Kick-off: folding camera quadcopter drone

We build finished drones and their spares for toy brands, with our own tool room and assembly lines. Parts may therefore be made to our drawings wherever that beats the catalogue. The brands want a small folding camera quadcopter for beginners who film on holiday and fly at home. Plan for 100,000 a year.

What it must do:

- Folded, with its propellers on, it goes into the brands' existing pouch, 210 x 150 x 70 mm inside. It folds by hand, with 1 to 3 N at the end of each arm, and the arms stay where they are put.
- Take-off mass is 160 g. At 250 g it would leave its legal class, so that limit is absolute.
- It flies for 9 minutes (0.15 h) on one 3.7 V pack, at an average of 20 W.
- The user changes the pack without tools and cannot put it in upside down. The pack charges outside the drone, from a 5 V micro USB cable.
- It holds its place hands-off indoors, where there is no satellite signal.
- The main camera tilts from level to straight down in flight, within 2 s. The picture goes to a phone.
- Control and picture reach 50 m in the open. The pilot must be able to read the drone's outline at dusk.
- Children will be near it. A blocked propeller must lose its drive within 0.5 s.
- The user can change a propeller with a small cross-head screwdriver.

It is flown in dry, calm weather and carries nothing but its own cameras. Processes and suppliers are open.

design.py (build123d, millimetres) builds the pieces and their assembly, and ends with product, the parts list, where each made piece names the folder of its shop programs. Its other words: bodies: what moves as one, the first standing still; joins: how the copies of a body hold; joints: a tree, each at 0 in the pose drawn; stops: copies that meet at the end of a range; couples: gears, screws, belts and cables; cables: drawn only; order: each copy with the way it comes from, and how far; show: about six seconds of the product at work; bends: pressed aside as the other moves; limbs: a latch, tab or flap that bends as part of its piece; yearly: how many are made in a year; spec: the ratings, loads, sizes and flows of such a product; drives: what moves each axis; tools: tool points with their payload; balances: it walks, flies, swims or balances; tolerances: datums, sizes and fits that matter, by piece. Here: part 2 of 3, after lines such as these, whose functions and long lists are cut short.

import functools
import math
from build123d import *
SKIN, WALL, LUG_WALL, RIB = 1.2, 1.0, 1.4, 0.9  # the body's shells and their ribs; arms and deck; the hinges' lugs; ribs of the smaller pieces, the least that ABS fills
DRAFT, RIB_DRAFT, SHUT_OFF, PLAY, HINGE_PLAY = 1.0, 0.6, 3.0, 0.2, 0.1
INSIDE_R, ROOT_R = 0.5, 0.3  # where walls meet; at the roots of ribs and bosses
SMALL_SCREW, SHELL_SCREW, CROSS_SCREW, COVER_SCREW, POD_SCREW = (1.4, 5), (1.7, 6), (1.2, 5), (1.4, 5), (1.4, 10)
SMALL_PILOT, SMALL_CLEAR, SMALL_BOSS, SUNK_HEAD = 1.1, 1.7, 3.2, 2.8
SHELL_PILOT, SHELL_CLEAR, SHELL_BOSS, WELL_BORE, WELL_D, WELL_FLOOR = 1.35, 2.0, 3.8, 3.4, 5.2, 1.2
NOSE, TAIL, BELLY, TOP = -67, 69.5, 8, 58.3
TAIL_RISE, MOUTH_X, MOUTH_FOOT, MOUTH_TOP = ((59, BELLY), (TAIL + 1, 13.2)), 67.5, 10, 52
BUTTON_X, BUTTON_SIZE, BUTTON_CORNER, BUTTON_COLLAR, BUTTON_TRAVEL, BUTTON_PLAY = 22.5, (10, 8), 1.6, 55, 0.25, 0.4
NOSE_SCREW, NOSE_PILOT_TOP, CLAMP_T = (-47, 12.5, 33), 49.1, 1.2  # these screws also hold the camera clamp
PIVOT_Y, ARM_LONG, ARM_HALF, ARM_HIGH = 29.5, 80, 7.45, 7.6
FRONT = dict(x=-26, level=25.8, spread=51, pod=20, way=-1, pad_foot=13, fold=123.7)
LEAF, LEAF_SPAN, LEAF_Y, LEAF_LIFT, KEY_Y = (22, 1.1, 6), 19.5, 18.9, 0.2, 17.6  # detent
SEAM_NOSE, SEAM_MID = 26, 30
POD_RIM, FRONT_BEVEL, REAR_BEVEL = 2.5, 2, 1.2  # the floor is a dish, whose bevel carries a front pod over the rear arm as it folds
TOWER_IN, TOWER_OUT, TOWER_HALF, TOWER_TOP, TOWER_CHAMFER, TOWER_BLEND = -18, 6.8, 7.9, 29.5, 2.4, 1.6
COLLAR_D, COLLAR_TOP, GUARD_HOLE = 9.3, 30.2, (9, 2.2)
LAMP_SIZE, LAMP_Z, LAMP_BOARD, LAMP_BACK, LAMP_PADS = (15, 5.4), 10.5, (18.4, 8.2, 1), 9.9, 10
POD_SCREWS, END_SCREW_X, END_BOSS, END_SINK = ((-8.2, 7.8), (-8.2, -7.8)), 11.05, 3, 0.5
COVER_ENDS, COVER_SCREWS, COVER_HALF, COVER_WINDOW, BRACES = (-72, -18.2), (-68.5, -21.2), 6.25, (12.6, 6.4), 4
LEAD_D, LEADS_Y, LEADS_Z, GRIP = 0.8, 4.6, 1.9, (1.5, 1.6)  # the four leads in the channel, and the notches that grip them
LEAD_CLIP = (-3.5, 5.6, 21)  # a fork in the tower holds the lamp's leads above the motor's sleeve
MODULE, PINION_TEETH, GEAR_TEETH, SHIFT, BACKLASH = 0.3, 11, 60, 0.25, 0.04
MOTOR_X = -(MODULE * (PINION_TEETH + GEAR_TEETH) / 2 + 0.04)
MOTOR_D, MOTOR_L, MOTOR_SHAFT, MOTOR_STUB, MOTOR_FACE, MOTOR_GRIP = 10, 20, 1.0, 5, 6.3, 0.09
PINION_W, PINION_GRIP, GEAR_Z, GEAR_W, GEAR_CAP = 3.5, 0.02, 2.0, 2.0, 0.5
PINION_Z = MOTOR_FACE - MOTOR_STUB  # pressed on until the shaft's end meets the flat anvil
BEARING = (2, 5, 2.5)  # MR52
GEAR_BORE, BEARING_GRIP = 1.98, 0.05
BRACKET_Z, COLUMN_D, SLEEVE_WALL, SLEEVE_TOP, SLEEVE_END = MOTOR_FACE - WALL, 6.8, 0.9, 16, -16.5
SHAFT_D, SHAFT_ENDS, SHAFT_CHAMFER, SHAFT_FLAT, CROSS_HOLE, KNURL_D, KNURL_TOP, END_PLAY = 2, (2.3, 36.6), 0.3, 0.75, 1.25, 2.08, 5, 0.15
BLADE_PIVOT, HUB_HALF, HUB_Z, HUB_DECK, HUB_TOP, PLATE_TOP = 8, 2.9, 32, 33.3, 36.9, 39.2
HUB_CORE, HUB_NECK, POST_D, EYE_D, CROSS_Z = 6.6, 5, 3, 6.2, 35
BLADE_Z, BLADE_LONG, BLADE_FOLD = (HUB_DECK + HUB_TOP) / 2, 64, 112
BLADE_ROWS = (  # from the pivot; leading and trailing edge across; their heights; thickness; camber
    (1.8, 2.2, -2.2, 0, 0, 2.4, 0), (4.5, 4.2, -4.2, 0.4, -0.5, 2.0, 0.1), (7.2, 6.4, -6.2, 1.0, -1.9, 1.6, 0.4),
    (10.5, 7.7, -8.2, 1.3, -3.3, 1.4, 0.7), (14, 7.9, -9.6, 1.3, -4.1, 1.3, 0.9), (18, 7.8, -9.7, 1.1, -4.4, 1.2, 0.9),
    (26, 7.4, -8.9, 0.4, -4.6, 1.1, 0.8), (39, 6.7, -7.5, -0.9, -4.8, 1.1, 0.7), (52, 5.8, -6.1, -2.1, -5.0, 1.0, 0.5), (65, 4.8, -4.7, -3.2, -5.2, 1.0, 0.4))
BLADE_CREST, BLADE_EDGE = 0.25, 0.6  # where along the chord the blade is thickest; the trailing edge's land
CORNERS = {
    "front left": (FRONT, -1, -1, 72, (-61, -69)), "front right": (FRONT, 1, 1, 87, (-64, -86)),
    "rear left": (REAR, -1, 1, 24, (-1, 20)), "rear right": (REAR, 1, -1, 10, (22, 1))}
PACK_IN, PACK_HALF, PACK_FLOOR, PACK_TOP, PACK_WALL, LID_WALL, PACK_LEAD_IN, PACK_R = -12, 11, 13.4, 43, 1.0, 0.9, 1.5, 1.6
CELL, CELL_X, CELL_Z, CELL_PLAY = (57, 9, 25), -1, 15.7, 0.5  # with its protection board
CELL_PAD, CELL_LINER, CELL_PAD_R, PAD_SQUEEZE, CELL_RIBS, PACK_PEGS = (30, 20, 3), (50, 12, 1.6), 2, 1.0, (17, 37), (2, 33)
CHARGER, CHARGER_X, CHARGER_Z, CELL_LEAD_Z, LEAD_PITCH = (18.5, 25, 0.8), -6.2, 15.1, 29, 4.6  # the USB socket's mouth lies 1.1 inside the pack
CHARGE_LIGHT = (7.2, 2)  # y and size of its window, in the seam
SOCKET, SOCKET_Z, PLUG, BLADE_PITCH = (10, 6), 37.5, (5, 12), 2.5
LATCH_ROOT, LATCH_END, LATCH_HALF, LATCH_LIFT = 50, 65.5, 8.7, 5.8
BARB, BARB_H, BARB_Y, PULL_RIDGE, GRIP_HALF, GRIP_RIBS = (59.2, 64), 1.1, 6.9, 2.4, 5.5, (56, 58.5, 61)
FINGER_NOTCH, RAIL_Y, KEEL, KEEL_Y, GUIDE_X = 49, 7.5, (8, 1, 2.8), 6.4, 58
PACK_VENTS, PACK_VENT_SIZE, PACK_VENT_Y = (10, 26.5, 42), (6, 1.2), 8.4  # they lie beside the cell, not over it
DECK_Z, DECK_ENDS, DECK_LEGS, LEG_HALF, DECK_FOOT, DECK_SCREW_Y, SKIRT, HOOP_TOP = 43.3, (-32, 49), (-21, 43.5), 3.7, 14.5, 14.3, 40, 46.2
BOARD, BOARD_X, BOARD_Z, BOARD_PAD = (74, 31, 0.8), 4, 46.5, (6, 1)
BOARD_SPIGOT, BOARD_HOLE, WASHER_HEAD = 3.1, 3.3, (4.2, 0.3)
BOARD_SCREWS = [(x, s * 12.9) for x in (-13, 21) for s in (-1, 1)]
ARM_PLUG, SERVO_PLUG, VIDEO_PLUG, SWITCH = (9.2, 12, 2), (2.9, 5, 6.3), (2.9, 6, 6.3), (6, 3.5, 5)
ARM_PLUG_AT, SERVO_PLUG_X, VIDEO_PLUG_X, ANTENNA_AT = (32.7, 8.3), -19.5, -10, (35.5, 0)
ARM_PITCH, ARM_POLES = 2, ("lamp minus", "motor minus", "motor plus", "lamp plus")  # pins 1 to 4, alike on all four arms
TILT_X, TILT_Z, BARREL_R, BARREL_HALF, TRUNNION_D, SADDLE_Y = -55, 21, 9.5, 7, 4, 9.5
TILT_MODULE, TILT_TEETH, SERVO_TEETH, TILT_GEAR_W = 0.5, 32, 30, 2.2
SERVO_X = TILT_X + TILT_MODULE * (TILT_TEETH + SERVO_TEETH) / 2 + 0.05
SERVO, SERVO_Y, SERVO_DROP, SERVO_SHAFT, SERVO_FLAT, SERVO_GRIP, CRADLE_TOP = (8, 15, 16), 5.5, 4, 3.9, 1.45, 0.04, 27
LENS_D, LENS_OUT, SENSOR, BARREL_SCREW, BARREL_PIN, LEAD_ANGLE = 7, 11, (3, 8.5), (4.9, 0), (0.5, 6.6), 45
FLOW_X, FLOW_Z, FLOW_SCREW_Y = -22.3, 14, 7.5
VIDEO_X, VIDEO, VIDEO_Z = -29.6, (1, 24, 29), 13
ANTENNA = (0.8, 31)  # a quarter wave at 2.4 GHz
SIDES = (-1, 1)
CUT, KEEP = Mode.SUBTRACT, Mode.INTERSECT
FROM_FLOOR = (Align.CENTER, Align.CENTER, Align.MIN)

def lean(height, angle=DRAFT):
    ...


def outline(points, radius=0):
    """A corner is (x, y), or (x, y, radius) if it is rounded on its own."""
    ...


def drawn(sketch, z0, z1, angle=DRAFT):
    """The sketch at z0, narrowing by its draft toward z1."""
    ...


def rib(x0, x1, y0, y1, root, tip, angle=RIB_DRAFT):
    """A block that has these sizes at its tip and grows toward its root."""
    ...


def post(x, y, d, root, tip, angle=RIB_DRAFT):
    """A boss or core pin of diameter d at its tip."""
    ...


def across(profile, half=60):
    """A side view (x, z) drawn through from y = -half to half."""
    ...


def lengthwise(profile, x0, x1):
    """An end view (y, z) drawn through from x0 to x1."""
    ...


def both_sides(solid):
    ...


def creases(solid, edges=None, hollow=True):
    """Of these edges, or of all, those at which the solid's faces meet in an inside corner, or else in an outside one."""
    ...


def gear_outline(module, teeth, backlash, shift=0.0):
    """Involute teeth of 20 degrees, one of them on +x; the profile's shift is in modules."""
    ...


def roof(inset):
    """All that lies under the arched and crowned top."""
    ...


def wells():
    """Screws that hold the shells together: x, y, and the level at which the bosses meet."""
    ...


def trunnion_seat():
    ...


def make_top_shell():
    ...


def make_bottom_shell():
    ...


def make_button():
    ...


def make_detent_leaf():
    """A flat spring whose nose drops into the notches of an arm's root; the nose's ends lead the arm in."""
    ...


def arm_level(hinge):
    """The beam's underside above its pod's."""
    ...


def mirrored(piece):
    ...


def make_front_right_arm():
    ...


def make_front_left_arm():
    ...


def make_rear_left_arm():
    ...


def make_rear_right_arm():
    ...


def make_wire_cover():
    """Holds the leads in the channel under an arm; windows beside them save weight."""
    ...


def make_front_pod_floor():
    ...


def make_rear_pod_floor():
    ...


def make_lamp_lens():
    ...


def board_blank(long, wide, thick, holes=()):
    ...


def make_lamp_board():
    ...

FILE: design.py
# Rotor drive


def make_motor_bracket():
    bore, seat, wide = BEARING
    with BuildPart() as bracket:
        with BuildSketch(Plane.XY.offset(BRACKET_Z)):
            with Locations((MOTOR_X, 0)):
                Circle(MOTOR_D / 2 + SLEEVE_WALL + 0.2)
            with Locations((POD_SCREWS[0][0], 0)):
                SlotCenterToCenter(2 * POD_SCREWS[0][1], SMALL_BOSS + 0.6, rotation=90)
                Rectangle(END_SCREW_X + END_BOSS / 2 + 0.1 - POD_SCREWS[0][0], 8, align=(Align.MIN, Align.CENTER))  # its tongue carries the lamp board
            with Locations(*POD_SCREWS):
                Circle(SMALL_CLEAR / 2, mode=CUT)
            with Locations((MOTOR_X, 0)):
                Circle(2.6, mode=CUT)
            with Locations((SLEEVE_END, 0)):
                Rectangle(2, MOTOR_D, align=(Align.MAX, Align.CENTER), mode=CUT)
        extrude(amount=WALL)
        add(post(0, 0, COLUMN_D, MOTOR_FACE, COLLAR_TOP))
        add(post(MOTOR_X, 0, MOTOR_D + 2 * SLEEVE_WALL, MOTOR_FACE, SLEEVE_TOP))
        add(rib(MOTOR_X, 0, -0.6, 0.6, MOTOR_FACE, SLEEVE_TOP - 1))
        add(across([(0, MOTOR_FACE), (LAMP_BACK - 0.6, MOTOR_FACE), (LAMP_BACK - 0.7, MOTOR_FACE + 1), (0, MOTOR_FACE + 3)], WALL / 2))  # stiffens the tongue
        add(post(END_SCREW_X, 0, END_BOSS, BRACKET_Z, POD_RIM))  # the floor's outer end is screwed to it
        add(post(END_SCREW_X, 0, SMALL_PILOT + 0.1, POD_RIM, MOTOR_FACE, 0), mode=CUT)
        add(post(MOTOR_X, 0, MOTOR_D + 0.05, SLEEVE_TOP + 1, MOTOR_FACE), mode=CUT)
        add(rib(SLEEVE_END - 1, MOTOR_X, -2.4, 2.4, SLEEVE_TOP + 1, MOTOR_FACE), mode=CUT)  # the sleeve is open toward the tower's cooling slots
        with Locations((MOTOR_X, 0, MOTOR_FACE)), PolarLocations((MOTOR_D - MOTOR_GRIP) / 2 + 0.45, 3):  # three crush ribs grip the motor
            Cylinder(0.45, SLEEVE_TOP - MOTOR_FACE, align=FROM_FLOOR)
        add(post(MOTOR_X, 0, MOTOR_D - 0.2, SLEEVE_TOP, SLEEVE_TOP - 0.8, 20), mode=CUT)
        add(post(0, 0, seat - 1.1, BRACKET_Z, COLLAR_TOP - wide), mode=CUT)
        add([post(0, 0, seat - BEARING_GRIP, z0, z1, 0) for z0, z1 in ((BRACKET_Z, BRACKET_Z + wide), (COLLAR_TOP, COLLAR_TOP - wide))], mode=CUT)
        add([post(0, 0, seat - BEARING_GRIP, z, z + 0.3 * way, 45) for z, way in ((BRACKET_Z, 1), (COLLAR_TOP, -1))], mode=CUT)
    return bracket.part


def make_main_gear():
    rim, hub, nose = MODULE * GEAR_TEETH / 2 - 1.5, 2.2, BRACKET_Z - END_PLAY - GEAR_Z
    with BuildPart() as gear:
        extrude(gear_outline(MODULE, GEAR_TEETH, BACKLASH, -SHIFT), GEAR_W, dir=(0, 0, 1))
        with BuildSketch():
            Circle(rim)
            Circle(hub, mode=CUT)
            with PolarLocations(0, 5):
                Rectangle(rim + 1, 1.3, align=(Align.MIN, Align.CENTER), mode=CUT)
        extrude(amount=GEAR_W, mode=CUT)
        add(post(0, 0, 3.2, GEAR_W, nose, 20))
        add(post(0, 0, 3.4, 0, -GEAR_CAP, 20))
        add(post(0, 0, GEAR_BORE, SHAFT_ENDS[0] - GEAR_Z, nose, 0), mode=CUT)  # the shaft is pressed in to the bore's floor
        add(post(0, 0, GEAR_BORE, nose, nose - 0.2, 30), mode=CUT)
    return gear.part


def make_rotor_shaft():
    low, high = SHAFT_ENDS
    with BuildPart() as shaft:
        add([post(0, 0, SHAFT_D, low, high, 0), post(0, 0, KNURL_D, low, KNURL_TOP, 0)])
        ends = shaft.edges().filter_by(GeomType.CIRCLE).group_by(Axis.Z)
        chamfer(ends[0] + ends[-1], SHAFT_CHAMFER)
        with Locations(Location((0, 0, CROSS_Z), (90, 0, 0))):
            Cylinder(CROSS_HOLE / 2, 2 * SHAFT_D, mode=CUT)
        with Locations((0, -SHAFT_FLAT, HUB_DECK)):  # the flat and its shoulder bring the hub's hole in line with the shaft's
            Box(SHAFT_D, SHAFT_D, high, align=(Align.CENTER, Align.MAX, Align.MIN), mode=CUT)
    return shaft.part


# Propellers


def cross_hole(way, reach=8):
    """The screw through hub and shaft forms its thread in both walls; its head has a seat on -y."""
    rod = lambda d, y0, y1: Solid.make_cylinder(d / 2, y1 - y0, Plane((0, y0, CROSS_Z), z_dir=(0, 1, 0)))
    return rod(1.0, 0, reach) if way > 0 else rod(1.0, -reach, 0).fuse(rod(2.6, -reach, -2.2))


def make_hub():
    with BuildPart() as hub:
        with BuildSketch(mode=Mode.PRIVATE) as plan:
            SlotCenterToCenter(2 * BLADE_PIVOT, 2 * HUB_HALF)
            Circle(HUB_CORE / 2 + 0.2)
        add(drawn(plan.sketch, HUB_Z, HUB_DECK))
        add(post(0, 0, HUB_CORE, HUB_DECK, HUB_TOP))
        add([post(s * BLADE_PIVOT, 0, POST_D, HUB_DECK, HUB_TOP) for s in SIDES])
        add(post(0, 0, HUB_NECK, HUB_Z, COLLAR_TOP + 0.6))
        add(post(0, 0, 3.2, COLLAR_TOP + 0.6, COLLAR_TOP + END_PLAY, 30))
        add([post(0, 0, SHAFT_D + 0.01, z, HUB_DECK) for z in (COLLAR_TOP, HUB_TOP)], mode=CUT)
        add(rib(-1.2, 1.2, -1.5, -SHAFT_FLAT - 0.07, HUB_DECK, HUB_TOP))  # lies on the shaft's flat
        add(post(0, 0, SHAFT_D, COLLAR_TOP, COLLAR_TOP + 0.5, 30), mode=CUT)
        add([post(s * BLADE_PIVOT, 0, SMALL_PILOT - 0.05, HUB_TOP, HUB_Z) for s in SIDES], mode=CUT)
        add([cross_hole(s) for s in SIDES], mode=CUT)
    return hub.part


def make_hub_plate():
    thick, half = 1.1, HUB_HALF - 0.2
    with BuildPart() as plate:
        with BuildSketch(Plane.XY.offset(HUB_TOP)):
            SlotCenterToCenter(2 * BLADE_PIVOT, 2 * half)
        extrude(amount=thick)
        with BuildSketch(Plane.XY.offset(HUB_TOP + thick)):
            with GridLocations(0, 3.2, 1, 2):
                Rectangle(2 * BLADE_PIVOT, WALL)
            with GridLocations(2 * BLADE_PIVOT, 0, 2, 1):
                Circle(half - 0.1)
                Circle(1.5, mode=CUT)
        extrude(amount=PLATE_TOP - HUB_TOP - thick)
        add([post(s * BLADE_PIVOT, 0, SMALL_CLEAR, HUB_TOP, PLATE_TOP, 0) for s in SIDES], mode=CUT)
    return plate.part


def camber_point(row, t, side=0):
    """A point of a blade's section, t of the chord behind the leading edge: on its mean line, or on its back (1) or face (-1).
    It is an aerofoil with an elliptic nose and a tapering tail."""
    x, lead, trail, z_lead, z_trail, thick, camber = row
    nose, tail = 1 - t / BLADE_CREST, (t - BLADE_CREST) / (1 - BLADE_CREST)
    half = (thick * math.sqrt(1 - nose ** 2) if 0 <= t < BLADE_CREST else thick - (thick - BLADE_EDGE) * tail ** 3) / 2
    return Vector(x, lead + (trail - lead) * t, z_lead + (z_trail - z_lead) * t + camber * 4 * t * (1 - t) + side * half)


def blade_rows(count=26):
    """Sections at even steps, on smooth curves through the blade's rows."""
    rates = [[(v - u) / (b[0] - a[0]) for u, v in zip(a, b)] for a, b in zip(BLADE_ROWS, BLADE_ROWS[1:])]
    slopes = [rates[0], *([2 * p * q / (p + q) if p * q > 0 else 0 for p, q in zip(a, b)] for a, b in zip(rates, rates[1:])), rates[-1]]
    for i in range(count):
        x = BLADE_ROWS[0][0] + (BLADE_ROWS[-1][0] - BLADE_ROWS[0][0]) * i / (count - 1)
        k = max(j for j, row in enumerate(BLADE_ROWS[:-1]) if row[0] <= x)
        h = BLADE_ROWS[k + 1][0] - BLADE_ROWS[k][0]
        t = (x - BLADE_ROWS[k][0]) / h
        yield [(1 + 2 * t) * (1 - t) ** 2 * a + t * (1 - t) ** 2 * h * p + t * t * (3 - 2 * t) * b + t * t * (t - 1) * h * q
               for a, b, p, q in zip(BLADE_ROWS[k], BLADE_ROWS[k + 1], slopes[k], slopes[k + 1])]


@functools.cache
def make_blade_ccw():
    sections = []
    for row in blade_rows():
        points = [camber_point(row, (k / 6) ** 2, math.copysign(1, k)) for k in range(-6, 7)]
        sections.append(Face(Wire([Edge.make_spline(points, parameters=list(range(13))), Edge.make_line(points[-1], points[0])])))
    with BuildPart() as blade:
        loft(sections)
        with BuildSketch(Plane.XY.offset(-10)):  # the tip is rounded toward the leading edge
            with BuildLine():
                tip = Spline((BLADE_LONG - 6, 6), (BLADE_LONG - 2.2, 4.2), (BLADE_LONG - 0.7, 0.5), (BLADE_LONG, -6))
                Polyline(tip @ 1, (BLADE_LONG + 5, -6), (BLADE_LONG + 5, 6), tip @ 0)
            make_face()
        extrude(amount=20, dir=(0, 0, 1), mode=CUT)
        Cylinder(EYE_D / 2, HUB_TOP - HUB_DECK - PLAY)
        Cylinder(POST_D / 2 + 0.12, 5, mode=CUT)
    return blade.part


def make_blade_cw():
    return mirrored(make_blade_ccw())


# Battery pack


def pack_plan(inset):
    return outline([(PACK_IN + inset, inset - PACK_HALF), (TAIL - 0.2 - inset, inset - PACK_HALF), (TAIL - 0.2 - inset, PACK_HALF - inset), (PACK_IN + inset, PACK_HALF - inset)], 0 if inset else PACK_R)


def pack_room(inset, far):
    """Half of the pack from the seam to its floor or top, with the lead-in on its nose: its skin, or with an inset the room inside."""
    way = math.copysign(1, far - SEAM_MID)
    lead = PACK_LEAD_IN + inset * math.sqrt(2)
    with BuildPart() as half:
        add(drawn(pack_plan(inset), SEAM_MID, far - way * inset, RIB_DRAFT))
        add(across([(PACK_IN - 1, far - way * (lead + 1)), (PACK_IN + lead + 1, far + way), (PACK_IN - 1, far + way)]), mode=CUT)
        if inset:
            fillet([e for e in half.edges() if abs(e.center().Z - SEAM_MID) > PLAY], PACK_R - 0.9 * inset)
    return half.part


def socket_notch():
    return rib(PACK_IN - 1.5, PACK_IN + 1.5, -SOCKET[0] / 2 - 0.1, SOCKET[0] / 2 + 0.1, SEAM_MID, SOCKET_Z + SOCKET[1] / 2 + 0.15, SHUT_OFF)


def light_window():
    """The charger's LED shines through it."""
    y, size = CHARGE_LIGHT
    return Solid.make_cylinder(size / 2, 3, Plane((PACK_IN - 1.2, y, SEAM_MID), z_dir=(1, 0, 0)))


def pack_half(far, thick, *ribs):
    """A tub from the seam to the pack's floor or top, with seats for the cell's pads and the board, vents, and the ribs of its own."""
    way = math.copysign(1, far - SEAM_MID)
    root, pad_side, wall = far - way * thick / 2, CELL[1] / 2 + CELL_PAD[2] - PAD_SQUEEZE, PACK_HALF - 0.6
    cell_edge, board_edge = (CELL_Z + CELL[2], CHARGER_Z + CHARGER[1] + 0.15) if way > 0 else (CELL_Z, CHARGER_Z)
    with BuildPart() as tub:
        add(pack_room(0, far))
        add(pack_room(thick, far), mode=CUT)
        for x in CELL_RIBS:
            add(both_sides(rib(x, x + thick, pad_side, wall, root, cell_edge - way * 9)))
            add(lengthwise([(s * y, cell_edge - way * z) for s, y, z in ((1, pad_side - 0.3, 6.5), (1, pad_side + 1.5, 9.5), (-1, pad_side + 1.5, 9.5), (-1, pad_side - 0.3, 6.5))], x - 1, x + 2), mode=CUT)  # leads the pads in
        add(rib(CELL_X - CELL_PLAY - thick, CELL_X - CELL_PLAY, -wall, wall, root, cell_edge - way * 4.5))  # keeps the cell off the board's pins
        add(both_sides(rib(CHARGER_X - CHARGER[2] - 1, CHARGER_X + 1, CHARGER[0] / 2 - 1.2, wall, root, board_edge - way * 3.5)))
        add(ribs)
        fillet(creases(tub.part), ROOT_R)
        with BuildSketch(Plane.XY.offset(far + way)), Locations(*((x, s * PACK_VENT_Y) for x in PACK_VENTS for s in SIDES)):
            SlotOverall(*PACK_VENT_SIZE)
        extrude(amount=thick + 1.5, dir=(0, 0, -way), mode=CUT)
        add(rib(CHARGER_X - CHARGER[2] - 0.1, CHARGER_X + 0.1, -CHARGER[0] / 2 - 0.15, CHARGER[0] / 2 + 0.15, SEAM_MID, board_edge, 0.1), mode=CUT)
        add(light_window(), mode=CUT)
    return tub.part


def latch_slot():
    """The cut round the latch, a tongue with a barb at each side."""
    with BuildSketch() as slot:
        for grow, mode in ((1, Mode.ADD), (0, CUT)):
            with Locations((LATCH_ROOT, 0)):
                Rectangle(LATCH_END + grow - LATCH_ROOT, 2 * (LATCH_HALF + grow), align=(Align.MIN, Align.CENTER), mode=mode)
    return slot.sketch


def make_battery_case():
    under, (keel_long, keel_wide, keel_high), wall = PACK_FLOOR + 0.1, KEEL, PACK_HALF - PACK_WALL
    keel_x = PACK_IN + PACK_LEAD_IN + 0.6
    keels = both_sides(rib(keel_x, keel_x + keel_long, KEEL_Y - keel_wide / 2, KEEL_Y + keel_wide / 2, under, PACK_FLOOR - keel_high))  # they pass through the finger notch, and nowhere else
    stems = [stem for x in PACK_PEGS for stem in both_sides(rib(x, x + WALL, wall - 1.2, wall + 0.2, PACK_FLOOR + 0.5, SEAM_MID))]
    with BuildPart() as case:
        add(pack_half(PACK_FLOOR, PACK_WALL, *keels, *stems))
        extrude(Pos(0, 0, PACK_FLOOR - 1) * latch_slot(), PACK_WALL + 1.6, dir=(0, 0, 1), mode=CUT)  # the latch with its barbs and finger grip
        barb = [(BARB[0], under), (BARB[1] - 1.6, PACK_FLOOR - BARB_H), (BARB[1], PACK_FLOOR - BARB_H), (BARB[1], under)]
        add([Pos(0, s * (BARB_Y + LATCH_HALF) / 2, 0) * across(barb, (LATCH_HALF - BARB_Y) / 2) for s in SIDES])
        add(rib(LATCH_END - 1.1, LATCH_END - 0.1, -GRIP_HALF, GRIP_HALF, under, PACK_FLOOR - PULL_RIDGE))
        add([rib(x, x + RIB, 1 - GRIP_HALF, GRIP_HALF - 1, under, PACK_FLOOR - 0.5) for x in GRIP_RIBS])
        with Locations((CHARGER_X - CHARGER[2] - 1.4, 0, PACK_FLOOR)):
            Box(3.4, 8.8, 3, mode=CUT)  # for a micro USB plug
        add(rib(PACK_IN + 0.4, PACK_IN + 0.4 + PACK_WALL, -SOCKET[0] / 2, SOCKET[0] / 2, PACK_FLOOR + PACK_LEAD_IN, SOCKET_Z - SOCKET[1] / 2 - 0.15))  # shuts the lid's notch under the socket
        for x in PACK_PEGS:  # pegs on the stems place the lid while its cement sets
            add(both_sides(rib(x, x + WALL, wall - 1.2, wall, SEAM_MID, SEAM_MID + 1.5, 0)))
    return case.part


def make_battery_lid():
    root, cell_end = PACK_TOP - LID_WALL / 2, CELL_X + CELL[0] + CELL_PLAY
    lifted = PACK_FLOOR + PACK_WALL + lean(cell_end + 1 - LATCH_ROOT, LATCH_LIFT)
    with BuildPart() as wall:  # it takes the cell's whole end, and stops the latch before it is bent too far
        add(rib(cell_end + 0.2, cell_end + 0.2 + RIB, 0.7 - PACK_HALF, PACK_HALF - 0.7, root, lifted))
        add(both_sides(rib(cell_end - 1, cell_end + 3, CELL[1] / 2, PACK_HALF + 1, lifted, SEAM_MID + 1)), mode=CUT)
    with BuildPart() as face:  # the end face rises to fill the tail's opening
        add(drawn(pack_plan(0), SEAM_MID, TOP, RIB_DRAFT))
        add(roof(0.3), mode=KEEP)
        add(rib(PACK_IN - 2, MOUTH_X + 0.3, -20, 20, TOP + 1, PACK_TOP - 0.3), mode=CUT)
        add(rib(PACK_IN - 2, TAIL + 1, -20, 20, SEAM_MID - 1, PACK_TOP - 0.3), mode=CUT)
    with BuildPart() as lid:
        add(pack_half(PACK_TOP, LID_WALL, wall.part))
        add(socket_notch(), mode=CUT)
        add(face.part)
    return lid.part


def foam_pad(long, wide, thick):
    with BuildPart() as pad:
        with BuildSketch():
            RectangleRounded(long, wide, CELL_PAD_R)
        extrude(amount=thick)
    return pad.part


def make_cell_pad():
    return foam_pad(*CELL_PAD)


def make_cell_liner():
    """The cell's long edges lie on these strips."""
    return foam_pad(*CELL_LINER)


def make_charge_board():
    return board_blank(*CHARGER)


# Deck and flight board


def bay_section(inset):
    """Half the width of the battery's bay at the deck's feet and under its top; the inset runs outward."""
    top = PACK_HALF + 0.15 + inset
    return top + lean(DECK_Z - DECK_FOOT, RIB_DRAFT), top


def under_deck(reach=100):
    """All that lies below the deck's lower edge, seen from the side."""
    wide, (front, rear) = LEG_HALF + lean(DECK_Z - DECK_FOOT, SHUT_OFF), DECK_LEGS
    edge = [(front - wide, DECK_Z), (front - LEG_HALF, DECK_FOOT), (front + LEG_HALF, DECK_FOOT), (front + wide, SKIRT),
            (rear - wide, SKIRT), (rear - LEG_HALF, DECK_FOOT), (rear + LEG_HALF, DECK_FOOT), (rear + wide, DECK_Z)]
    return across([(-reach, DECK_Z), *edge, (reach, DECK_Z), (reach, -reach), (-reach, -reach)], reach)


def bay(inset):
    low, high = bay_section(inset)
    return lengthwise([(-low, DECK_FOOT), (low, DECK_FOOT), (high, DECK_Z + inset), (-high, DECK_Z + inset)], DECK_ENDS[0] - 30, DECK_ENDS[1] + 30)


def make_deck():
    """A wall between the front legs and a hoop round the rear ones keep its sway far above the rotors' speed."""
    (low, high), (bay_low, bay_high), top = bay_section(WALL), bay_section(0), DECK_Z + WALL
    foot, plug_back, hoop = DECK_SCREW_Y + SMALL_BOSS / 2 + 0.3, PACK_IN - PLUG[0] - 0.1, DECK_LEGS[1] + SMALL_BOSS / 2 + 0.5
    half = [(high, top, INSIDE_R + WALL), (low, DECK_FOOT + WALL, INSIDE_R), (foot, DECK_FOOT + WALL), (foot, DECK_FOOT), (bay_low, DECK_FOOT), (bay_high, DECK_Z, INSIDE_R)]
    wall_foot, wall_face = DECK_FOOT + 1.5, plug_back - lean(top - DECK_FOOT - 1.5, RIB_DRAFT)
    with BuildPart() as wall:  # it also backs the battery plug
        add(rib(wall_face - 0.7, wall_face, 0.6 - high, high - 0.6, DECK_Z + 0.1, wall_foot))
        add(rib(plug_back - 3, plug_back + 3, -6, 6, DECK_FOOT, SEAM_MID, 6), mode=CUT)
    with BuildPart() as outside:
        for x, y in BOARD_SCREWS:
            add(post(x, y, BOARD_PAD[0] - 1, SKIRT - 2, BOARD_Z - 0.8 * BOARD_PAD[1]))
        add(rib(hoop, hoop + RIB, 0.8 - foot, foot - 0.8, DECK_FOOT + WALL / 2, HOOP_TOP))
        add(bay(WALL / 4), mode=CUT)
    with BuildPart() as deck:
        add(lengthwise([*half, *((-y, *rest) for y, *rest in half[::-1])], *DECK_ENDS))
        add([wall.part, outside.part])
        fillet([e for e in creases(deck.part) if abs(e.center().Z - SKIRT + 2) > PLAY], ROOT_R)
        add([post(x, y, BOARD_SPIGOT, top, BOARD_Z + BOARD[2]) for x, y in BOARD_SCREWS])  # each screw seats on a spigot through pad and board, and so squeezes the pad by 20%
        add(under_deck(), mode=CUT)
        add(both_sides(rib(VIDEO_X - 1.1, VIDEO_X + VIDEO[0] + 1.1, 9, 10.2, DECK_Z, VIDEO_Z + VIDEO[2] - 1.5)))
        with BuildSketch(Plane.XY.offset(DECK_Z)):  # windows save weight and pass the leads; the battery plug hangs in the stepped one
            with Locations((-23.3, 0)):
                RectangleRounded(7, 16, 2)
            with Locations((6.5, 0), (31.5, 0)):
                RectangleRounded(22, 17, 3)
            with Locations((plug_back + 1, 0)):
                Rectangle(PLUG[0] + 3.6, 3 * BLADE_PITCH + 1.4, align=(Align.MIN, Align.CENTER))
        extrude(amount=WALL, mode=CUT)
        add(rib(plug_back, plug_back + PLUG[0] + 0.2, -PLUG[1] / 2 - 0.2, PLUG[1] / 2 + 0.2, DECK_Z - 1, top), mode=CUT)
        add([post(x, y, SMALL_PILOT - 0.1, BOARD_Z + BOARD[2], SKIRT) for x, y in BOARD_SCREWS], mode=CUT)
        add([post(x, s * DECK_SCREW_Y, SMALL_CLEAR, DECK_FOOT, DECK_FOOT + WALL, 0) for x in DECK_LEGS for s in SIDES], mode=CUT)
        add(rib(VIDEO_X - 0.1, VIDEO_X + VIDEO[0] + 0.1, -11, 11, SEAM_MID, VIDEO_Z + VIDEO[2] + 0.15, 0.1), mode=CUT)
    return deck.part


def make_board_pad():
    with BuildPart() as pad:
        Cylinder(BOARD_PAD[0] / 2, BOARD_PAD[1], align=FROM_FLOOR)
        Cylinder(BOARD_HOLE / 2, BOARD_PAD[1], align=FROM_FLOOR, mode=CUT)
    return pad.part


def make_flight_board():
    return board_blank(*BOARD, [(x - BOARD_X, y, BOARD_HOLE) for x, y in BOARD_SCREWS])


# Tilting camera. Its pieces have z along the tilt axis, and the lens toward -x.


def lens_bore():
    return Solid.make_cylinder(LENS_D / 2 + 0.1, LENS_OUT, Plane((-0.5, 0, 0), z_dir=(-1, 0, 0)))


def lead_slot(way):
    """The camera's lead leaves upward and aft."""
    return Rot(0, 0, -LEAD_ANGLE) * rib(0, BARREL_R + 1, -1.1, 1.1, 0, way * 1.2, SHUT_OFF)


def barrel_half(way):
    end, (thick, square) = way * BARREL_HALF, SENSOR
    with BuildPart() as half:
        add(post(0, 0, 2 * BARREL_R - 0.2, 0, end))
        add(post(0, 0, 2 * (BARREL_R - WALL) - 0.2, 0, end - way * WALL), mode=CUT)
        add(rib(-2.1, thick + 0.1, -square / 2 - 1.1, square / 2 + 1.1, end - way * 0.5, 0))
        wide, reach = (SMALL_BOSS / 2, BARREL_SCREW[0] + SMALL_BOSS / 2) if way > 0 else (2.6, BARREL_R - 0.8)
        add(rib(thick, reach, -wide, wide, end - way * 0.5, 0))
        add(post(*BARREL_PIN, 3.4, end - way * 0.5, 0))
        add(rib(-1.1, thick - 0.9, -square / 2 - 0.1, square / 2 + 0.1, 0, way * (square / 2 + 0.1)), mode=CUT)
        add(lens_bore(), mode=CUT)
        add(post(0, 0, TRUNNION_D, end, way * (SADDLE_Y + 2)))
        add(lead_slot(way), mode=CUT)
    return half.part


def make_camera_shell_left():
    with BuildPart() as half:
        add(barrel_half(-1))
        add(post(0, 0, 6.4, -BARREL_HALF, 0.4 - SADDLE_Y))
        add(post(0, 0, 2, -BARREL_HALF - 5, -BARREL_HALF + 1), mode=CUT)
        add([post(*BARREL_SCREW, 3, -BARREL_HALF - 1, -WALL), post(*BARREL_SCREW, SMALL_CLEAR, -2, 1, 0)], mode=CUT)
        add(post(*BARREL_PIN, 1.5, 0, -2.5, 0), mode=CUT)
    return half.part


def make_camera_shell_right():
    with BuildPart() as half:
        add(barrel_half(1))
        extrude(Pos(0, 0, BARREL_HALF) * gear_outline(TILT_MODULE, TILT_TEETH, 0.06), TILT_GEAR_W - 0.1, dir=(0, 0, 1))
        add(post(0, 0, 12, SADDLE_Y, BARREL_HALF).cut(post(0, 0, TRUNNION_D + 1.6, BARREL_HALF, SADDLE_Y)), mode=CUT)
        add(post(0, 0, 2, BARREL_HALF + 5, BARREL_HALF - 1), mode=CUT)
        add(post(*BARREL_SCREW, SMALL_PILOT, 0, SMALL_SCREW[1] - 0.3, 0), mode=CUT)
        add(post(*BARREL_PIN, 1.35, 0, -2, 0))
    return half.part


def servo_shaft_plan(grow=0.0):
    with BuildSketch() as plan:
        Circle(SERVO_SHAFT / 2 + grow)
        with Locations((SERVO_FLAT + grow, 0)):
            Rectangle(2, 4, align=(Align.MIN, Align.CENTER), mode=CUT)
    return plan.sketch


def make_servo_gear():
    with BuildPart() as gear:
        extrude(Rot(0, 0, 180 / SERVO_TEETH) * gear_outline(TILT_MODULE, SERVO_TEETH, 0.06), TILT_GEAR_W - 0.4, dir=(0, 0, 1))
        extrude(servo_shaft_plan(-0.03), TILT_GEAR_W, dir=(0, 0, 1), mode=CUT)
    return gear.part


def make_camera_clamp():
    """The nose's two screws draw it down on the servo, and its cheeks close the trunnions' seats. It is drawn in the body's frame."""
    x, y, z = NOSE_SCREW
    ring, bridge = WELL_D + 2.3, SERVO_X - SERVO[0] / 2 - 2
    with BuildPart() as clamp:
        with BuildSketch(Plane.XY.offset(z)):
            with Locations((x, y), (x, -y)):
                Circle(ring / 2)
            with Locations((bridge, 0)):
                Rectangle(SERVO[0] + 1.2, 2 * SADDLE_Y + 3, align=(Align.MIN, Align.CENTER))
            with Locations(*((TILT_X - 4, s * (SADDLE_Y + WALL / 2)) for s in SIDES)):
                Rectangle(bridge + 1 - TILT_X + 4, 3.6, align=(Align.MIN, Align.CENTER))
            with Locations((x, y), (x, -y)):
                Circle(SHELL_CLEAR / 2, mode=CUT)
            with Locations((SERVO_X - 2, -2)):  # for the servo's lead
                Rectangle(SERVO[0], SERVO[1] - 4, align=(Align.MIN, Align.CENTER), mode=CUT)
        extrude(amount=CLAMP_T)
        add(rib(bridge + 0.6, bridge + 0.6 + WALL, -SADDLE_Y, SADDLE_Y, z + CLAMP_T, z + CLAMP_T + 2.2))
        add(both_sides(rib(TILT_X - 3.6, TILT_X + 3.6, SADDLE_Y, SADDLE_Y + WALL, z, TILT_Z)))
        add(trunnion_seat(), mode=CUT)
        for s in SIDES:  # a collar round each screw's well
            add(post(x, s * y, ring, z, z - 1.2, 0))
            add(post(x, s * y, WELL_D + 0.15, z - 1.2, z, 3), mode=CUT)
    return clamp.part


# Bought parts


def make_motor_can():
    with BuildPart() as can:
        add(post(0, 0, MOTOR_D, 0, MOTOR_L, 0))
        fillet(can.edges().group_by(Axis.Z)[0], 0.4)
        add(post(0, 0, 3, 0, -0.5, 0))
        add([post(0, 0, MOTOR_D - 1, MOTOR_L, MOTOR_L - 0.4, 0), post(0, 0, MOTOR_SHAFT + 0.06, -0.5, MOTOR_L - 2.8, 0)], mode=CUT)
    return can.part

def make_pinion():
    with BuildPart() as pinion:
        extrude(gear_outline(MODULE, PINION_TEETH, BACKLASH, SHIFT), PINION_W, dir=(0, 0, 1))
        Cylinder((MOTOR_SHAFT - PINION_GRIP) / 2, PINION_W, align=FROM_FLOOR, mode=CUT)
        add(post(0, 0, MOTOR_SHAFT - PINION_GRIP, PINION_W, PINION_W - 0.3, 30), mode=CUT)
    return pinion.part


def make_motor_shaft():
    with BuildPart() as shaft:
        add(post(0, 0, MOTOR_SHAFT, -MOTOR_STUB, MOTOR_L - 3, 0))
        chamfer(shaft.edges().group_by(Axis.Z)[0], 0.1)
    return shaft.part


def ring(bore, outside, wide):
    with BuildPart() as part:
        Cylinder(outside / 2, wide, align=FROM_FLOOR)
        Cylinder(bore / 2, wide, align=FROM_FLOOR, mode=CUT)
    return part.part


def make_bearing_inner():
    return ring(BEARING[0], 3.3, BEARING[2])


def make_bearing_outer():
    return ring(3.36, BEARING[1], BEARING[2])


def screw(d, long, sunk=False):
    """A cross-head screw; its shank points to -z."""
    head = [(0, 0), (d, 0), (d, -0.1), (d / 2, -0.1 - d / 2)] if sunk else [(0, 0.82 * d), (0.68 * d, 0.82 * d), (0.95 * d, 0.48 * d), (0.95 * d, 0), (d / 2, 0)]
    with BuildPart() as part:
        with BuildSketch(Plane.XZ):
            add(outline([*head, (d / 2, 0.8 * d - long), (0.1 * d, -long), (0, -long)]))
        revolve(axis=Axis.Z)
        with Locations((0, 0, head[0][1])), PolarLocations(0, 2, angular_range=180):
            Box(d, 0.22 * d, 0.7 * d, mode=CUT)
    return part.part


def make_board_screw():
    with BuildPart() as part:
        add(screw(*SMALL_SCREW))
        Cylinder(WASHER_HEAD[0] / 2, WASHER_HEAD[1], align=FROM_FLOOR)
    return part.part


def make_cell():
    with BuildPart() as cell:
        Box(*CELL, align=(Align.MIN, Align.CENTER, Align.MIN))
        fillet(cell.edges().filter_by(Axis.X), 2.2)
    return cell.part


def make_battery_plug():
    """It hangs under the flight board. Its origin is the middle of its blades, on the face that the pack meets."""
    with BuildPart() as plug:
        with Locations((0, 0, -SOCKET[1] / 2)):
            Box(*PLUG, BOARD_Z - SOCKET_Z + SOCKET[1] / 2, align=(Align.MAX, Align.CENTER, Align.MIN))
        with GridLocations(0, BLADE_PITCH, 1, 4):
            Box(4, 0.6, 3, align=(Align.MIN, Align.CENTER, Align.CENTER))
    return plug.part


def make_battery_socket():
    with BuildPart() as socket:
        Box(CHARGER_X - CHARGER[2] - PACK_IN, *SOCKET, align=(Align.MIN, Align.CENTER, Align.CENTER))
        with GridLocations(0, BLADE_PITCH, 1, 4):
            Box(4.3, 0.6, 4, align=(Align.MIN, Align.CENTER, Align.CENTER), mode=CUT)
    return socket.part


def connector(long, wide, high):
    """A locking board socket with its keyed plug; the leads leave toward +x."""
    with BuildPart() as pair:
        Box(long - 1.5, wide, high, align=FROM_FLOOR)
        with Locations((long / 2 - 0.75, 0, 0.15)):
            Box(3, wide - 2.6, high - 0.3, align=FROM_FLOOR)
    return pair.part


def upright_connector(long, wide, high):
    """A board socket whose keyed plug goes in from above."""
    with BuildPart() as pair:
        Box(long, wide, high - 2, align=FROM_FLOOR)
        Box(long - 0.2, wide - 0.8, high, align=FROM_FLOOR)
    return pair.part


def make_switch_body():
    side, high, _ = SWITCH
    with BuildPart() as body:
        Box(side, side, high, align=FROM_FLOOR)
        with GridLocations(7.4, 4.5, 2, 2):
            Box(1.6, 0.7, 0.3, align=FROM_FLOOR)
        add(post(0, 0, 3.6, high, high - 1 - BUTTON_TRAVEL, 0), mode=CUT)
    return body.part


def make_switch_plunger():
    with BuildPart() as plunger:
        add(post(0, 0, 3.5, SWITCH[1] - 1, SWITCH[2], 0))
        chamfer(plunger.edges().group_by(Axis.Z)[-1], 0.2)
    return plunger.part


def make_servo_case():
    """Its output points along +z from the origin."""
    thick, high, long = SERVO
    with BuildPart() as case:
        with Locations((0, SERVO_DROP, 0)):
            Box(thick, long, high, align=(Align.CENTER, Align.MAX, Align.MAX))
        fillet(case.edges().filter_by(Axis.Z), 0.8)
        add(post(0, 0, SERVO_SHAFT + 0.06, 0, -3, 0), mode=CUT)
    return case.part


def make_servo_output():
    with BuildPart() as output:
        add(post(0, 0, SERVO_SHAFT, -3, BARREL_HALF + 0.3 - SERVO_Y, 0))
        extrude(servo_shaft_plan(), BARREL_HALF + TILT_GEAR_W - SERVO_Y, dir=(0, 0, 1))
    return output.part


def make_front_camera():
    """It looks along +z."""
    thick, square = SENSOR
    with BuildPart() as camera:
        with Locations((0, 0, 1 - thick / 2)):
            Box(square, square, thick)
        add(post(0, 0, LENS_D, 0, LENS_OUT, 0))
        add(post(0, 0, 2.4, LENS_OUT, LENS_OUT - 0.8, 60), mode=CUT)
    return camera.part


def make_flow_camera():
    with BuildPart() as camera:
        add(board_blank(8, 2 * FLOW_SCREW_Y + 4, 0.8, [(0, s * FLOW_SCREW_Y, SMALL_CLEAR) for s in SIDES]))
        Box(7.5, 7.5, 2.5, align=(Align.CENTER, Align.CENTER, Align.MAX))
        add(post(0, 0, LENS_D - 1, 0, BELLY + 0.5 - FLOW_Z, 0))
    return camera.part


def make_video_module():
    thick, wide, high = VIDEO
    with BuildPart() as module:
        Box(thick, wide, high, align=(Align.MIN, Align.CENTER, Align.MIN))
        with Locations((thick, 0, 14)):
            Box(1.8, 16, 13, align=(Align.MIN, Align.CENTER, Align.CENTER))
        with Locations((thick, -4.5, 25), (thick, 4.5, 25), (thick, 0, 4.5)):
            Box(2.2, 7, 3, align=(Align.MIN, Align.CENTER, Align.CENTER))
    return module.part


def make_antenna():
    with BuildPart() as wire:
        Cylinder(ANTENNA[0] / 2, ANTENNA[1], rotation=(0, 90, 0), align=FROM_FLOOR)
    return wire.part


# Where everything stands

TILT = Pos(TILT_X, 0, TILT_Z) * Rot(-90, 0, 0)
SERVO_AT = Pos(SERVO_X, SERVO_Y, TILT_Z) * Rot(-90, 0, 0)
BOARD_TOP, FLIP = BOARD_Z + BOARD[2], Rot(180, 0, 0)
UPRIGHT = Location(Plane((0, 0, 0), x_dir=(0, 1, 0), z_dir=(1, 0, 0)))


def arm_angle(corner):
    hinge, side = CORNERS[corner][:2]
    return side * (90 - hinge["way"] * (90 - hinge["spread"]))


def pivot_at(corner):
    hinge, side = CORNERS[corner][:2]
    return Pos(hinge["x"], side * PIVOT_Y, hinge["pod"])


def pod_at(corner):
    return pivot_at(corner) * Rot(0, 0, arm_angle(corner)) * Pos(ARM_LONG, 0, 0)


def hub_at(corner):
    return Pos(pod_at(corner).position) * Rot(0, 0, CORNERS[corner][3])


def blade_at(corner, k):
    return hub_at(corner) * Rot(0, 0, 180 * k) * Pos(BLADE_PIVOT, 0, BLADE_Z) * Rot(0, 0, CORNERS[corner][4][k])


def arm_plug_at(corner):
    hinge, side = CORNERS[corner][:2]
    return Pos(BOARD_X + hinge["way"] * ARM_PLUG_AT[0], side * ARM_PLUG_AT[1], BOARD_TOP) * Rot(0, 0, 90 - 90 * hinge["way"])


def point(place, x=0.0, y=0.0, z=0.0):
    return [round(v, 3) for v in (place * Pos(x, y, z)).position]


if __name__ == "__main__":
    pods, hubs = [pod_at(c) for c in CORNERS], [hub_at(c) for c in CORNERS]
    covers = [pod_at(c) * Pos(0, 0, arm_level(CORNERS[c][0])) for c in CORNERS]
    motors = {hand: [pod_at(c) * Pos(MOTOR_X, 0, MOTOR_FACE) for c in CORNERS if CORNERS[c][2] == hand] for hand in SIDES}
    bearings = [p * Pos(0, 0, z) for p in pods for z in (BRACKET_Z, COLLAR_TOP - BEARING[2])]
    blades = {hand: [blade_at(c, k) for c in CORNERS if CORNERS[c][2] == hand for k in (0, 1)] for hand in SIDES}
    leaves = [Pos(h["x"], s * LEAF_Y, h["level"] + LEAF_LIFT) * Rot(0, 0, 90 - 90 * s) for h, s, *_ in CORNERS.values()]
    small = screw(*SMALL_SCREW)

    def copies(piece, places):
        return [place * piece for place in places]

    assembly = Compound(children=[
        make_bottom_shell(),  # Bottom shell-1
        make_top_shell(),  # Top shell-1
        *copies(screw(*SHELL_SCREW), [Pos(x, y, z - WELL_FLOOR) * FLIP for x, y, z in wells()]),  # Shell screw
        make_button(),  # Power button-1
        *copies(make_detent_leaf(), leaves),  # Detent leaf
        pods[0] * make_front_left_arm(),  # Front left arm-1
        pods[1] * make_front_right_arm(),  # Front right arm-1
        pods[2] * make_rear_left_arm(),  # Rear left arm-1
        pods[3] * make_rear_right_arm(),  # Rear right arm-1
        *copies(make_front_pod_floor(), pods[:2]),  # Front pod floor
        *copies(make_rear_pod_floor(), pods[2:]),  # Rear pod floor
        *copies(screw(*POD_SCREW, sunk=True), [p * Pos(x, y, 0) * FLIP for p in pods for x, y in POD_SCREWS]),  # Pod screw
        *copies(screw(*COVER_SCREW, sunk=True), [p * Pos(END_SCREW_X, 0, END_SINK) * FLIP for p in pods]),  # Floor screw
        *copies(make_wire_cover(), covers),  # Wire cover
        *copies(screw(*COVER_SCREW, sunk=True), [p * Pos(x, 0, 0) * FLIP for p in covers for x in COVER_SCREWS]),  # Cover screw
        *copies(make_lamp_lens(), pods),  # Lamp lens
        *copies(make_lamp_board(), [p * Pos(LAMP_BACK, 0, LAMP_Z) * UPRIGHT for p in pods]),  # Lamp board
        *copies(make_motor_bracket(), pods),  # Motor bracket
        *copies(make_motor_can(), motors[-1]),  # Motor can CW
        *copies(make_motor_shaft(), motors[-1]),  # Motor shaft CW
        *copies(make_motor_can(), motors[1]),  # Motor can CCW
        *copies(make_motor_shaft(), motors[1]),  # Motor shaft CCW
        *copies(make_pinion(), [p * Pos(MOTOR_X, 0, PINION_Z) for p in pods]),  # Pinion
        *copies(make_main_gear(), [p * Pos(0, 0, GEAR_Z) * Rot(0, 0, 180 / GEAR_TEETH) for p in pods]),  # Main gear
        *copies(make_bearing_outer(), bearings),  # Bearing outer ring
        *copies(make_bearing_inner(), bearings),  # Bearing inner ring
        *copies(make_rotor_shaft(), hubs),  # Rotor shaft
        *copies(make_hub(), hubs),  # Propeller hub
        *copies(make_hub_plate(), hubs),  # Hub plate
        *copies(screw(*CROSS_SCREW), [p * Pos(0, -2.2, CROSS_Z) * Rot(90, 0, 0) for p in hubs]),  # Cross screw
        *copies(small, [p * Pos(s * BLADE_PIVOT, 0, HUB_TOP + 1.1) for p in hubs for s in (1, -1)]),  # Pivot screw
        *copies(make_blade_cw(), blades[-1]),  # Propeller blade CW
        *copies(make_blade_ccw(), blades[1]),  # Propeller blade CCW
        make_deck(),  # Deck-1
        *copies(small, [Pos(x, s * DECK_SCREW_Y, DECK_FOOT + WALL) for x in DECK_LEGS for s in SIDES]),  # Deck screw
        *copies(make_board_pad(), [Pos(x, y, BOARD_Z - BOARD_PAD[1]) for x, y in BOARD_SCREWS]),  # Board pad
        Pos(BOARD_X, 0, BOARD_Z) * make_flight_board(),  # Flight board-1
        *copies(make_board_screw(), [Pos(x, y, BOARD_TOP) for x, y in BOARD_SCREWS]),  # Board screw
        *copies(connector(*ARM_PLUG), [arm_plug_at(c) for c in CORNERS]),  # Arm connector
        Pos(SERVO_PLUG_X, 0, BOARD_TOP) * upright_connector(*SERVO_PLUG),  # Servo connector-1
        Pos(VIDEO_PLUG_X, 0, BOARD_TOP) * upright_connector(*VIDEO_PLUG),  # Video connector-1
        Pos(BUTTON_X, 0, BOARD_TOP) * Rot(0, 0, 90) * make_switch_body(),  # Power switch-1
        Pos(BUTTON_X, 0, BOARD_TOP) * make_switch_plunger(),  # Switch plunger-1
        *copies(make_antenna(), [Pos(*ANTENNA_AT, BOARD_TOP + ANTENNA[0] / 2), Pos(VIDEO_X, 6.5, 39.5) * Rot(0, 0, 180)]),  # Antenna
        Pos(VIDEO_X, 0, VIDEO_Z) * make_video_module(),  # Video module-1
        Pos(FLOW_X, 0, FLOW_Z) * make_flow_camera(),  # Flow camera-1
        *copies(small, [*(Pos(FLOW_X, s * FLOW_SCREW_Y, FLOW_Z + 0.8) for s in SIDES), TILT * Pos(*BARREL_SCREW, -WALL) * FLIP]),  # Camera screw
        TILT * make_camera_shell_left(),  # Camera shell left-1
        TILT * make_camera_shell_right(),  # Camera shell right-1
        TILT * Rot(0, -90, 0) * make_front_camera(),  # Front camera-1
        SERVO_AT * make_servo_case(),  # Tilt servo-1
        SERVO_AT * make_servo_output(),  # Servo output-1
        SERVO_AT * Pos(0, 0, BARREL_HALF + 0.3 - SERVO_Y) * make_servo_gear(),  # Servo gear-1
        make_camera_clamp(),  # Camera clamp-1
        Pos(PACK_IN, 0, SOCKET_Z) * make_battery_plug(),  # Battery plug-1
        make_battery_case(),  # Battery case-1
        make_battery_lid(),  # Battery lid-1
        Pos(CELL_X, 0, CELL_Z) * make_cell(),  # Battery cell-1
        *copies(make_cell_pad(), [Pos(CELL_X + CELL[0] / 2, s * CELL[1] / 2, CELL_Z + CELL[2] / 2) * Rot(-90 * s, 0, 0) for s in SIDES]),  # Cell pad
        *copies(make_cell_liner(), [Pos(CELL_X + CELL_LINER[0] / 2, 0, z) for z in (CELL_Z - CELL_LINER[2], CELL_Z + CELL[2])]),  # Cell liner
        Pos(CHARGER_X, 0, CHARGER_Z + CHARGER[1] / 2) * Rot(0, 0, 180) * UPRIGHT * make_charge_board(),  # Charge board-1
        Pos(PACK_IN, 0, SOCKET_Z) * make_battery_socket(),  # Battery socket-1
    ])


def made(folder, material, finish, **more):
    return {"folder": folder, "material": material, "finish": finish, **more}


def bought(name, finish, material, grams, **more):
    return {"bought": name, "finish": finish, "material": material, "grams": grams, **more}


def tapping(size, finish="blackened steel"):
    return {"bought": "TAPPING {}x{}".format(*size), "finish": finish}


def special_screw(head, size, sunk):
    d, long = size
    return bought(f"{head} thread-forming screw {d} x {long}, cross recess", "blackened steel", "steel", round(0.012 * long + 0.01, 2),
                  threads=[{"male": True, "d": d, "pitch": -0.5, "from": [0, 0, -sunk], "to": [0, 0, -long]}])


GREY, BLACK = "#5c5c5e plastic", "#1d1c1c plastic"
HANDS = {-1: "CW", 1: "CCW"}  # a propeller's as seen from above, a motor's as seen on its shaft's end
MOTOR_LEADS = {-1: ("red", "blue"), 1: ("white", "black")}  # plus, minus
MOTOR_NAME = "coreless motor 10 x 20 {}, shaft 1, 3.7 V, 48000 rpm, 0.38 ohm, 2.3 A, with suppression capacitor and 200 mm leads"
BEARING_NAME, SERVO_NAME, SWITCH_NAME = "ball bearing MR52ZZ 2 x 5 x 2.5", "sub-micro servo 2 g with potentiometer, 3.7 V, 0.02 N m", "tactile switch 6 x 6 x 5, surface mount, 1.6 N"
PIECES = {
    "Top shell": made("top_shell", "ABS", GREY), "Bottom shell": made("bottom_shell", "ABS", GREY), "Power button": made("button", "ABS", GREY),
    "Deck": made("deck", "ABS", BLACK), "Detent leaf": made("detent_leaf", "acetal (POM)", BLACK, flexible=True),
    "Front left arm": made("front_left_arm", "ABS", BLACK), "Front right arm": made("front_right_arm", "ABS", BLACK),
    "Rear left arm": made("rear_left_arm", "ABS", BLACK), "Rear right arm": made("rear_right_arm", "ABS", BLACK), "Wire cover": made("wire_cover", "ABS", BLACK),
    "Front pod floor": made("front_pod_floor", "ABS", BLACK), "Rear pod floor": made("rear_pod_floor", "ABS", BLACK),
    "Lamp lens": made("lamp_lens", "PC", "#f0f0ea plastic"), "Lamp board": made("lamp_board", "FR4", "white plastic"),
    "Motor bracket": made("motor_bracket", "PA6-GF30", BLACK),
    "Main gear": made("main_gear", "acetal (POM)", "white plastic"), "Rotor shaft": made("rotor_shaft", "stainless steel 304", "steel"),
    "Propeller hub": made("hub", "ABS", BLACK), "Hub plate": made("hub_plate", "ABS", BLACK),
    "Propeller blade CW": made("blade_cw", "PP", "#333231 plastic"), "Propeller blade CCW": made("blade_ccw", "PP", "#333231 plastic"),
    "Board pad": made("board_pad", "silicone", "grey rubber"), "Flight board": made("flight_board", "FR4", "green plastic"),
    "Camera shell left": made("camera_shell_left", "PA6", BLACK), "Camera shell right": made("camera_shell_right", "PA6", BLACK),
    "Servo gear": made("servo_gear", "acetal (POM)", "white plastic"), "Camera clamp": made("camera_clamp", "ABS", BLACK),
    "Battery case": made("battery_case", "ABS", GREY), "Battery lid": made("battery_lid", "ABS", GREY),
    "Cell pad": made("cell_pad", "foam", "black foam"), "Cell liner": made("cell_liner", "foam", "black foam"), "Charge board": made("charge_board", "FR4", "green plastic"),
    **{f"Motor can {hand}": bought(MOTOR_NAME.format(hand), "nickel", "steel, nickel plated", 7.3) for hand in HANDS.values()},
    **{f"Motor shaft {hand}": bought(MOTOR_NAME.format(hand), "steel", "stainless steel", 0.18) for hand in HANDS.values()},
    "Pinion": bought("brass motor pinion, module 0.3, 11 teeth, profile shift +0.25, bore 0.98", "brass", "brass", 0.25),
    "Bearing outer ring": bought(BEARING_NAME, "steel", "bearing steel", 0.13), "Bearing inner ring": bought(BEARING_NAME, "steel", "bearing steel", 0.06),
    "Tilt servo": bought(SERVO_NAME, "black plastic", "ABS", 1.9), "Servo output": bought(SERVO_NAME, "white plastic", "acetal", 0.1),
    "Power switch": bought(SWITCH_NAME, "black plastic", "PA6", 0.25), "Switch plunger": bought(SWITCH_NAME, "grey plastic", "acetal", 0.03),
    "Front camera": bought("HD camera module 8.5 x 8.5 with M7 lens, 3.3 V", "black plastic", "plastic and glass", 1),
    "Flow camera": bought("optical flow camera module 8 x 19, 3.3 V", "black plastic", "FR4 and glass", 0.6),
    "Video module": bought("Wi-Fi video module for two cameras, 3.7 V, 1 W", "green paint", "FR4", 2.5),
    "Antenna": bought("wire antenna 2.4 GHz, 31 mm", "grey plastic", "copper wire in PVC", 0.05),
    "Arm connector": bought("Molex Pico-Lock 2.0 socket and plug, 4 poles, 5.5 A", "black plastic", "PA6", 0.3),
    "Servo connector": bought("JST SH socket and plug, 3 poles, 1 A", "white plastic", "PA6", 0.1),
    "Video connector": bought("JST SH socket and plug, 4 poles, 1 A", "white plastic", "PA6", 0.1),
    "Battery plug": bought("battery blade plug for boards, 4 blades of 10 A, two to a pole, 20 A", "black plastic", "PA6 and brass", 1),
    "Battery socket": bought("battery blade socket for boards, 4 contacts of 10 A, two to a pole, 20 A", "black plastic", "PA6 and brass", 0.6),
    "Battery cell": bought("lithium polymer pouch cell 902555, 3.7 V, 1.2 Ah, 20 C, with protection board and thermistor", "silver foil", "foil pouch, lithium polymer", 24),
    "Shell screw": tapping(SHELL_SCREW), "Cross screw": tapping(CROSS_SCREW, "nickel"), "Pivot screw": tapping(SMALL_SCREW),
    "Deck screw": tapping(SMALL_SCREW), "Camera screw": tapping(SMALL_SCREW), "Board screw": special_screw("washer-head", SMALL_SCREW, 0),
    "Pod screw": special_screw("countersunk", POD_SCREW, 0.8), "Cover screw": special_screw("countersunk", COVER_SCREW, 0.8),
    "Floor screw": special_screw("countersunk", COVER_SCREW, 0.8)}
UP, DOWN = [0, 0, 1], [0, 0, -1]


def names(piece, *numbers):
    return [f"{piece}-{n}" for n in numbers]


def put(copies, way=None, travel=10, **more):
    step = {"put": copies if isinstance(copies, list) else [copies], **more}
    return {**step, "from": way, "travel": travel} if way else step


def heading(place, x=0.0, y=0.0, z=0.0):
    return [round(a - b, 4) for a, b in zip(point(place, x, y, z), point(place))]


def cable(d, finish, stations):
    """A lead through (body, point) stations, each passed in the direction of its neighbours."""
    spots = [Vector(p) for _, p in stations]
    legs = [(b - a).normalized() for a, b in zip(spots, spots[1:])]
    ways = [(a + b).normalized() for a, b in zip([legs[0], *legs], [*legs, legs[-1]])]
    return {"d": d, "finish": finish, "through": [[body, list(p), [round(v, 3) for v in way]] for (body, p), way in zip(stations, ways)]}


def corner_copies(corner):
    """The copies at one corner, by their role."""
    i, (hinge, side, hand, *_) = list(CORNERS).index(corner) + 1, CORNERS[corner]
    end, n, pair = "Front" if hinge is FRONT else "Rear", 1 if side < 0 else 2, (2 * i - 1, 2 * i)
    first = 1 if hinge is FRONT else 3
    single = ("Wire cover", "Lamp lens", "Lamp board", "Motor bracket", "Floor screw", "Pinion", "Main gear", "Rotor shaft",
              "Propeller hub", "Hub plate", "Cross screw", "Detent leaf", "Arm connector")
    double = ("Pod screw", "Cover screw", "Pivot screw", "Bearing outer ring", "Bearing inner ring")
    return {"arm": f"{corner.capitalize()} arm-1", "floor": f"{end} pod floor-{n}", "blades": names(f"Propeller blade {HANDS[hand]}", first, first + 1),
            **{piece: f"{piece} {HANDS[hand]}-{1 if hinge is FRONT else 2}" for piece in ("Motor can", "Motor shaft")},
            **{piece: f"{piece}-{i}" for piece in single}, **{piece: names(piece, *pair) for piece in double}}


def blades_at(corner, *angles):
    return {f"{corner} blade {k + 1}": a - CORNERS[corner][4][k] for k, a in enumerate(angles)}


def stowed(corner):
    """The propeller laid along its arm for folding: the front blades point inward and a little away from the body, the rear ones outward."""
    hinge, side, hand, rest, _ = CORNERS[corner]
    aim = arm_angle(corner) + (180 + 18 * hinge["way"] * side if hinge is FRONT else 0)
    return {**blades_at(corner, -88, 88), f"{corner} rotor": hand * (aim + 90 - rest) % 360}


def arm_leads(corner):
    """Motor pair and lamp pair: down a corner of the tower, along the channel, round the pivot post in the lower lug, and up the flank to their plug,
    in a loop of 12 mm slack for the 8 mm that folding takes."""
    hinge, side, hand, *_ = CORNERS[corner]
    way, z, level, pod, link = hinge["way"], hinge["level"], arm_level(hinge), pod_at(corner), f"{corner} arm"
    v, leads, (clip_x, clip_y, clip_z) = -way * side, [], LEAD_CLIP
    beside_motor = lambda r, angle, high: (MOTOR_X + r * math.cos(math.radians(angle)), v * r * math.sin(math.radians(angle)), high)
    poles = ("motor plus", "motor minus", "lamp plus", "lamp minus")
    for k, (pole, colour) in enumerate(zip(poles, (*MOTOR_LEADS[hand], "yellow", "green"))):
        a, b = k % 2 - 0.5, k // 2 - 0.5
        if k < 2:
            turn = 140 - 8 * a
            start = [beside_motor(1.5, turn - 50 * a, 26.1), beside_motor(3.8, turn - 6 * a, 27.3), beside_motor(6.2, turn, 25.2), *(beside_motor(6.7, turn, z) for z in (20, level + 7, level + 4.4))]
        else:
            pad = LAMP_PADS * a  # plus lies at -y on every lamp board
            start = [(LAMP_BACK, pad, LAMP_Z), (7.4, 0.8 * pad + v, LAMP_Z + 0.8 + a), (4.6, v * 3.6 + 0.3 * pad, 14.5 + a), (1, v * clip_y + LEAD_D * a, clip_z - 1.4),
                     (clip_x, v * clip_y + GRIP[0] / 2 * a, clip_z), (-8.5, v * 5.4, clip_z - 0.6 + LEAD_D * a), beside_motor(5.9, 100, clip_z - 1.2 + LEAD_D * a),
                     beside_motor(6.7, 124 - 8 * a, 17), beside_motor(6.7, 124 - 8 * a, level + 5)]
        run = [(x, v * (LEADS_Y + LEAD_D * a), level + LEADS_Z - LEAD_D * b) for x in (TOWER_IN + 1.3, TOWER_IN - 0.5, TOWER_IN - 4, -66, -71.8)]
        drop = [(-75.5, v * (3.25 + 0.9 * a), level + 0.5 - 0.9 * b)]
        tray = [(hinge["x"] + way * (4.8 + 0.9 * a) * math.cos(t), side * (PIVOT_Y + (4.8 + 0.9 * a) * math.sin(t)), z - 1.4 - 0.8 * b) for t in (-0.25, -0.9)]
        under_leaf = [(hinge["x"] + way * (1 + 0.9 * a), side * y, z - 1.3 - 0.8 * b) for y in (21, 18)]
        loop = [(x + 0.9 * a, side * (14.9 - 0.9 * b), high) for x, high in LEAD_LOOPS[way]]
        plug, pin = arm_plug_at(corner), ARM_PITCH * (ARM_POLES.index(pole) - 1.5)
        end = [point(plug, 7.4 + 0.9 * a, way * side * (6.4 - 0.9 * b), -0.6), point(plug, 8, 0.7 * pin + way * side * 2.4, 1), point(plug, 5.3, pin, 1)]
        leads.append(cable(LEAD_D, f"{colour} plastic", [*((link, point(pod, *p)) for p in start + run + drop), *(("frame", p) for p in tray + under_leaf + loop + end)]))
    return leads


LEAD_LOOPS = {-1: ((-30.5, 22.5), (-37, 21), (-41.5, 26), (-38.5, 33), (-35, 38), (-37.5, 44)), 1: ((27, 13.5), (20.5, 18), (19, 25), (25, 31), (38, 37), (43, 43.5))}  # x, z
FOAMS = [*names("Cell pad", 1, 2), *names("Cell liner", 1, 2)]
bodies = {"frame": ["Bottom shell-1"], "button": ["Power button-1", "Switch plunger-1"], "servo output": ["Servo output-1", "Servo gear-1"],
          "camera": ["Camera shell left-1", "Camera shell right-1", "Front camera-1", "Camera screw-3"],
          "battery": ["Battery case-1", "Battery lid-1", "Battery cell-1", *FOAMS, "Charge board-1", "Battery socket-1"]}
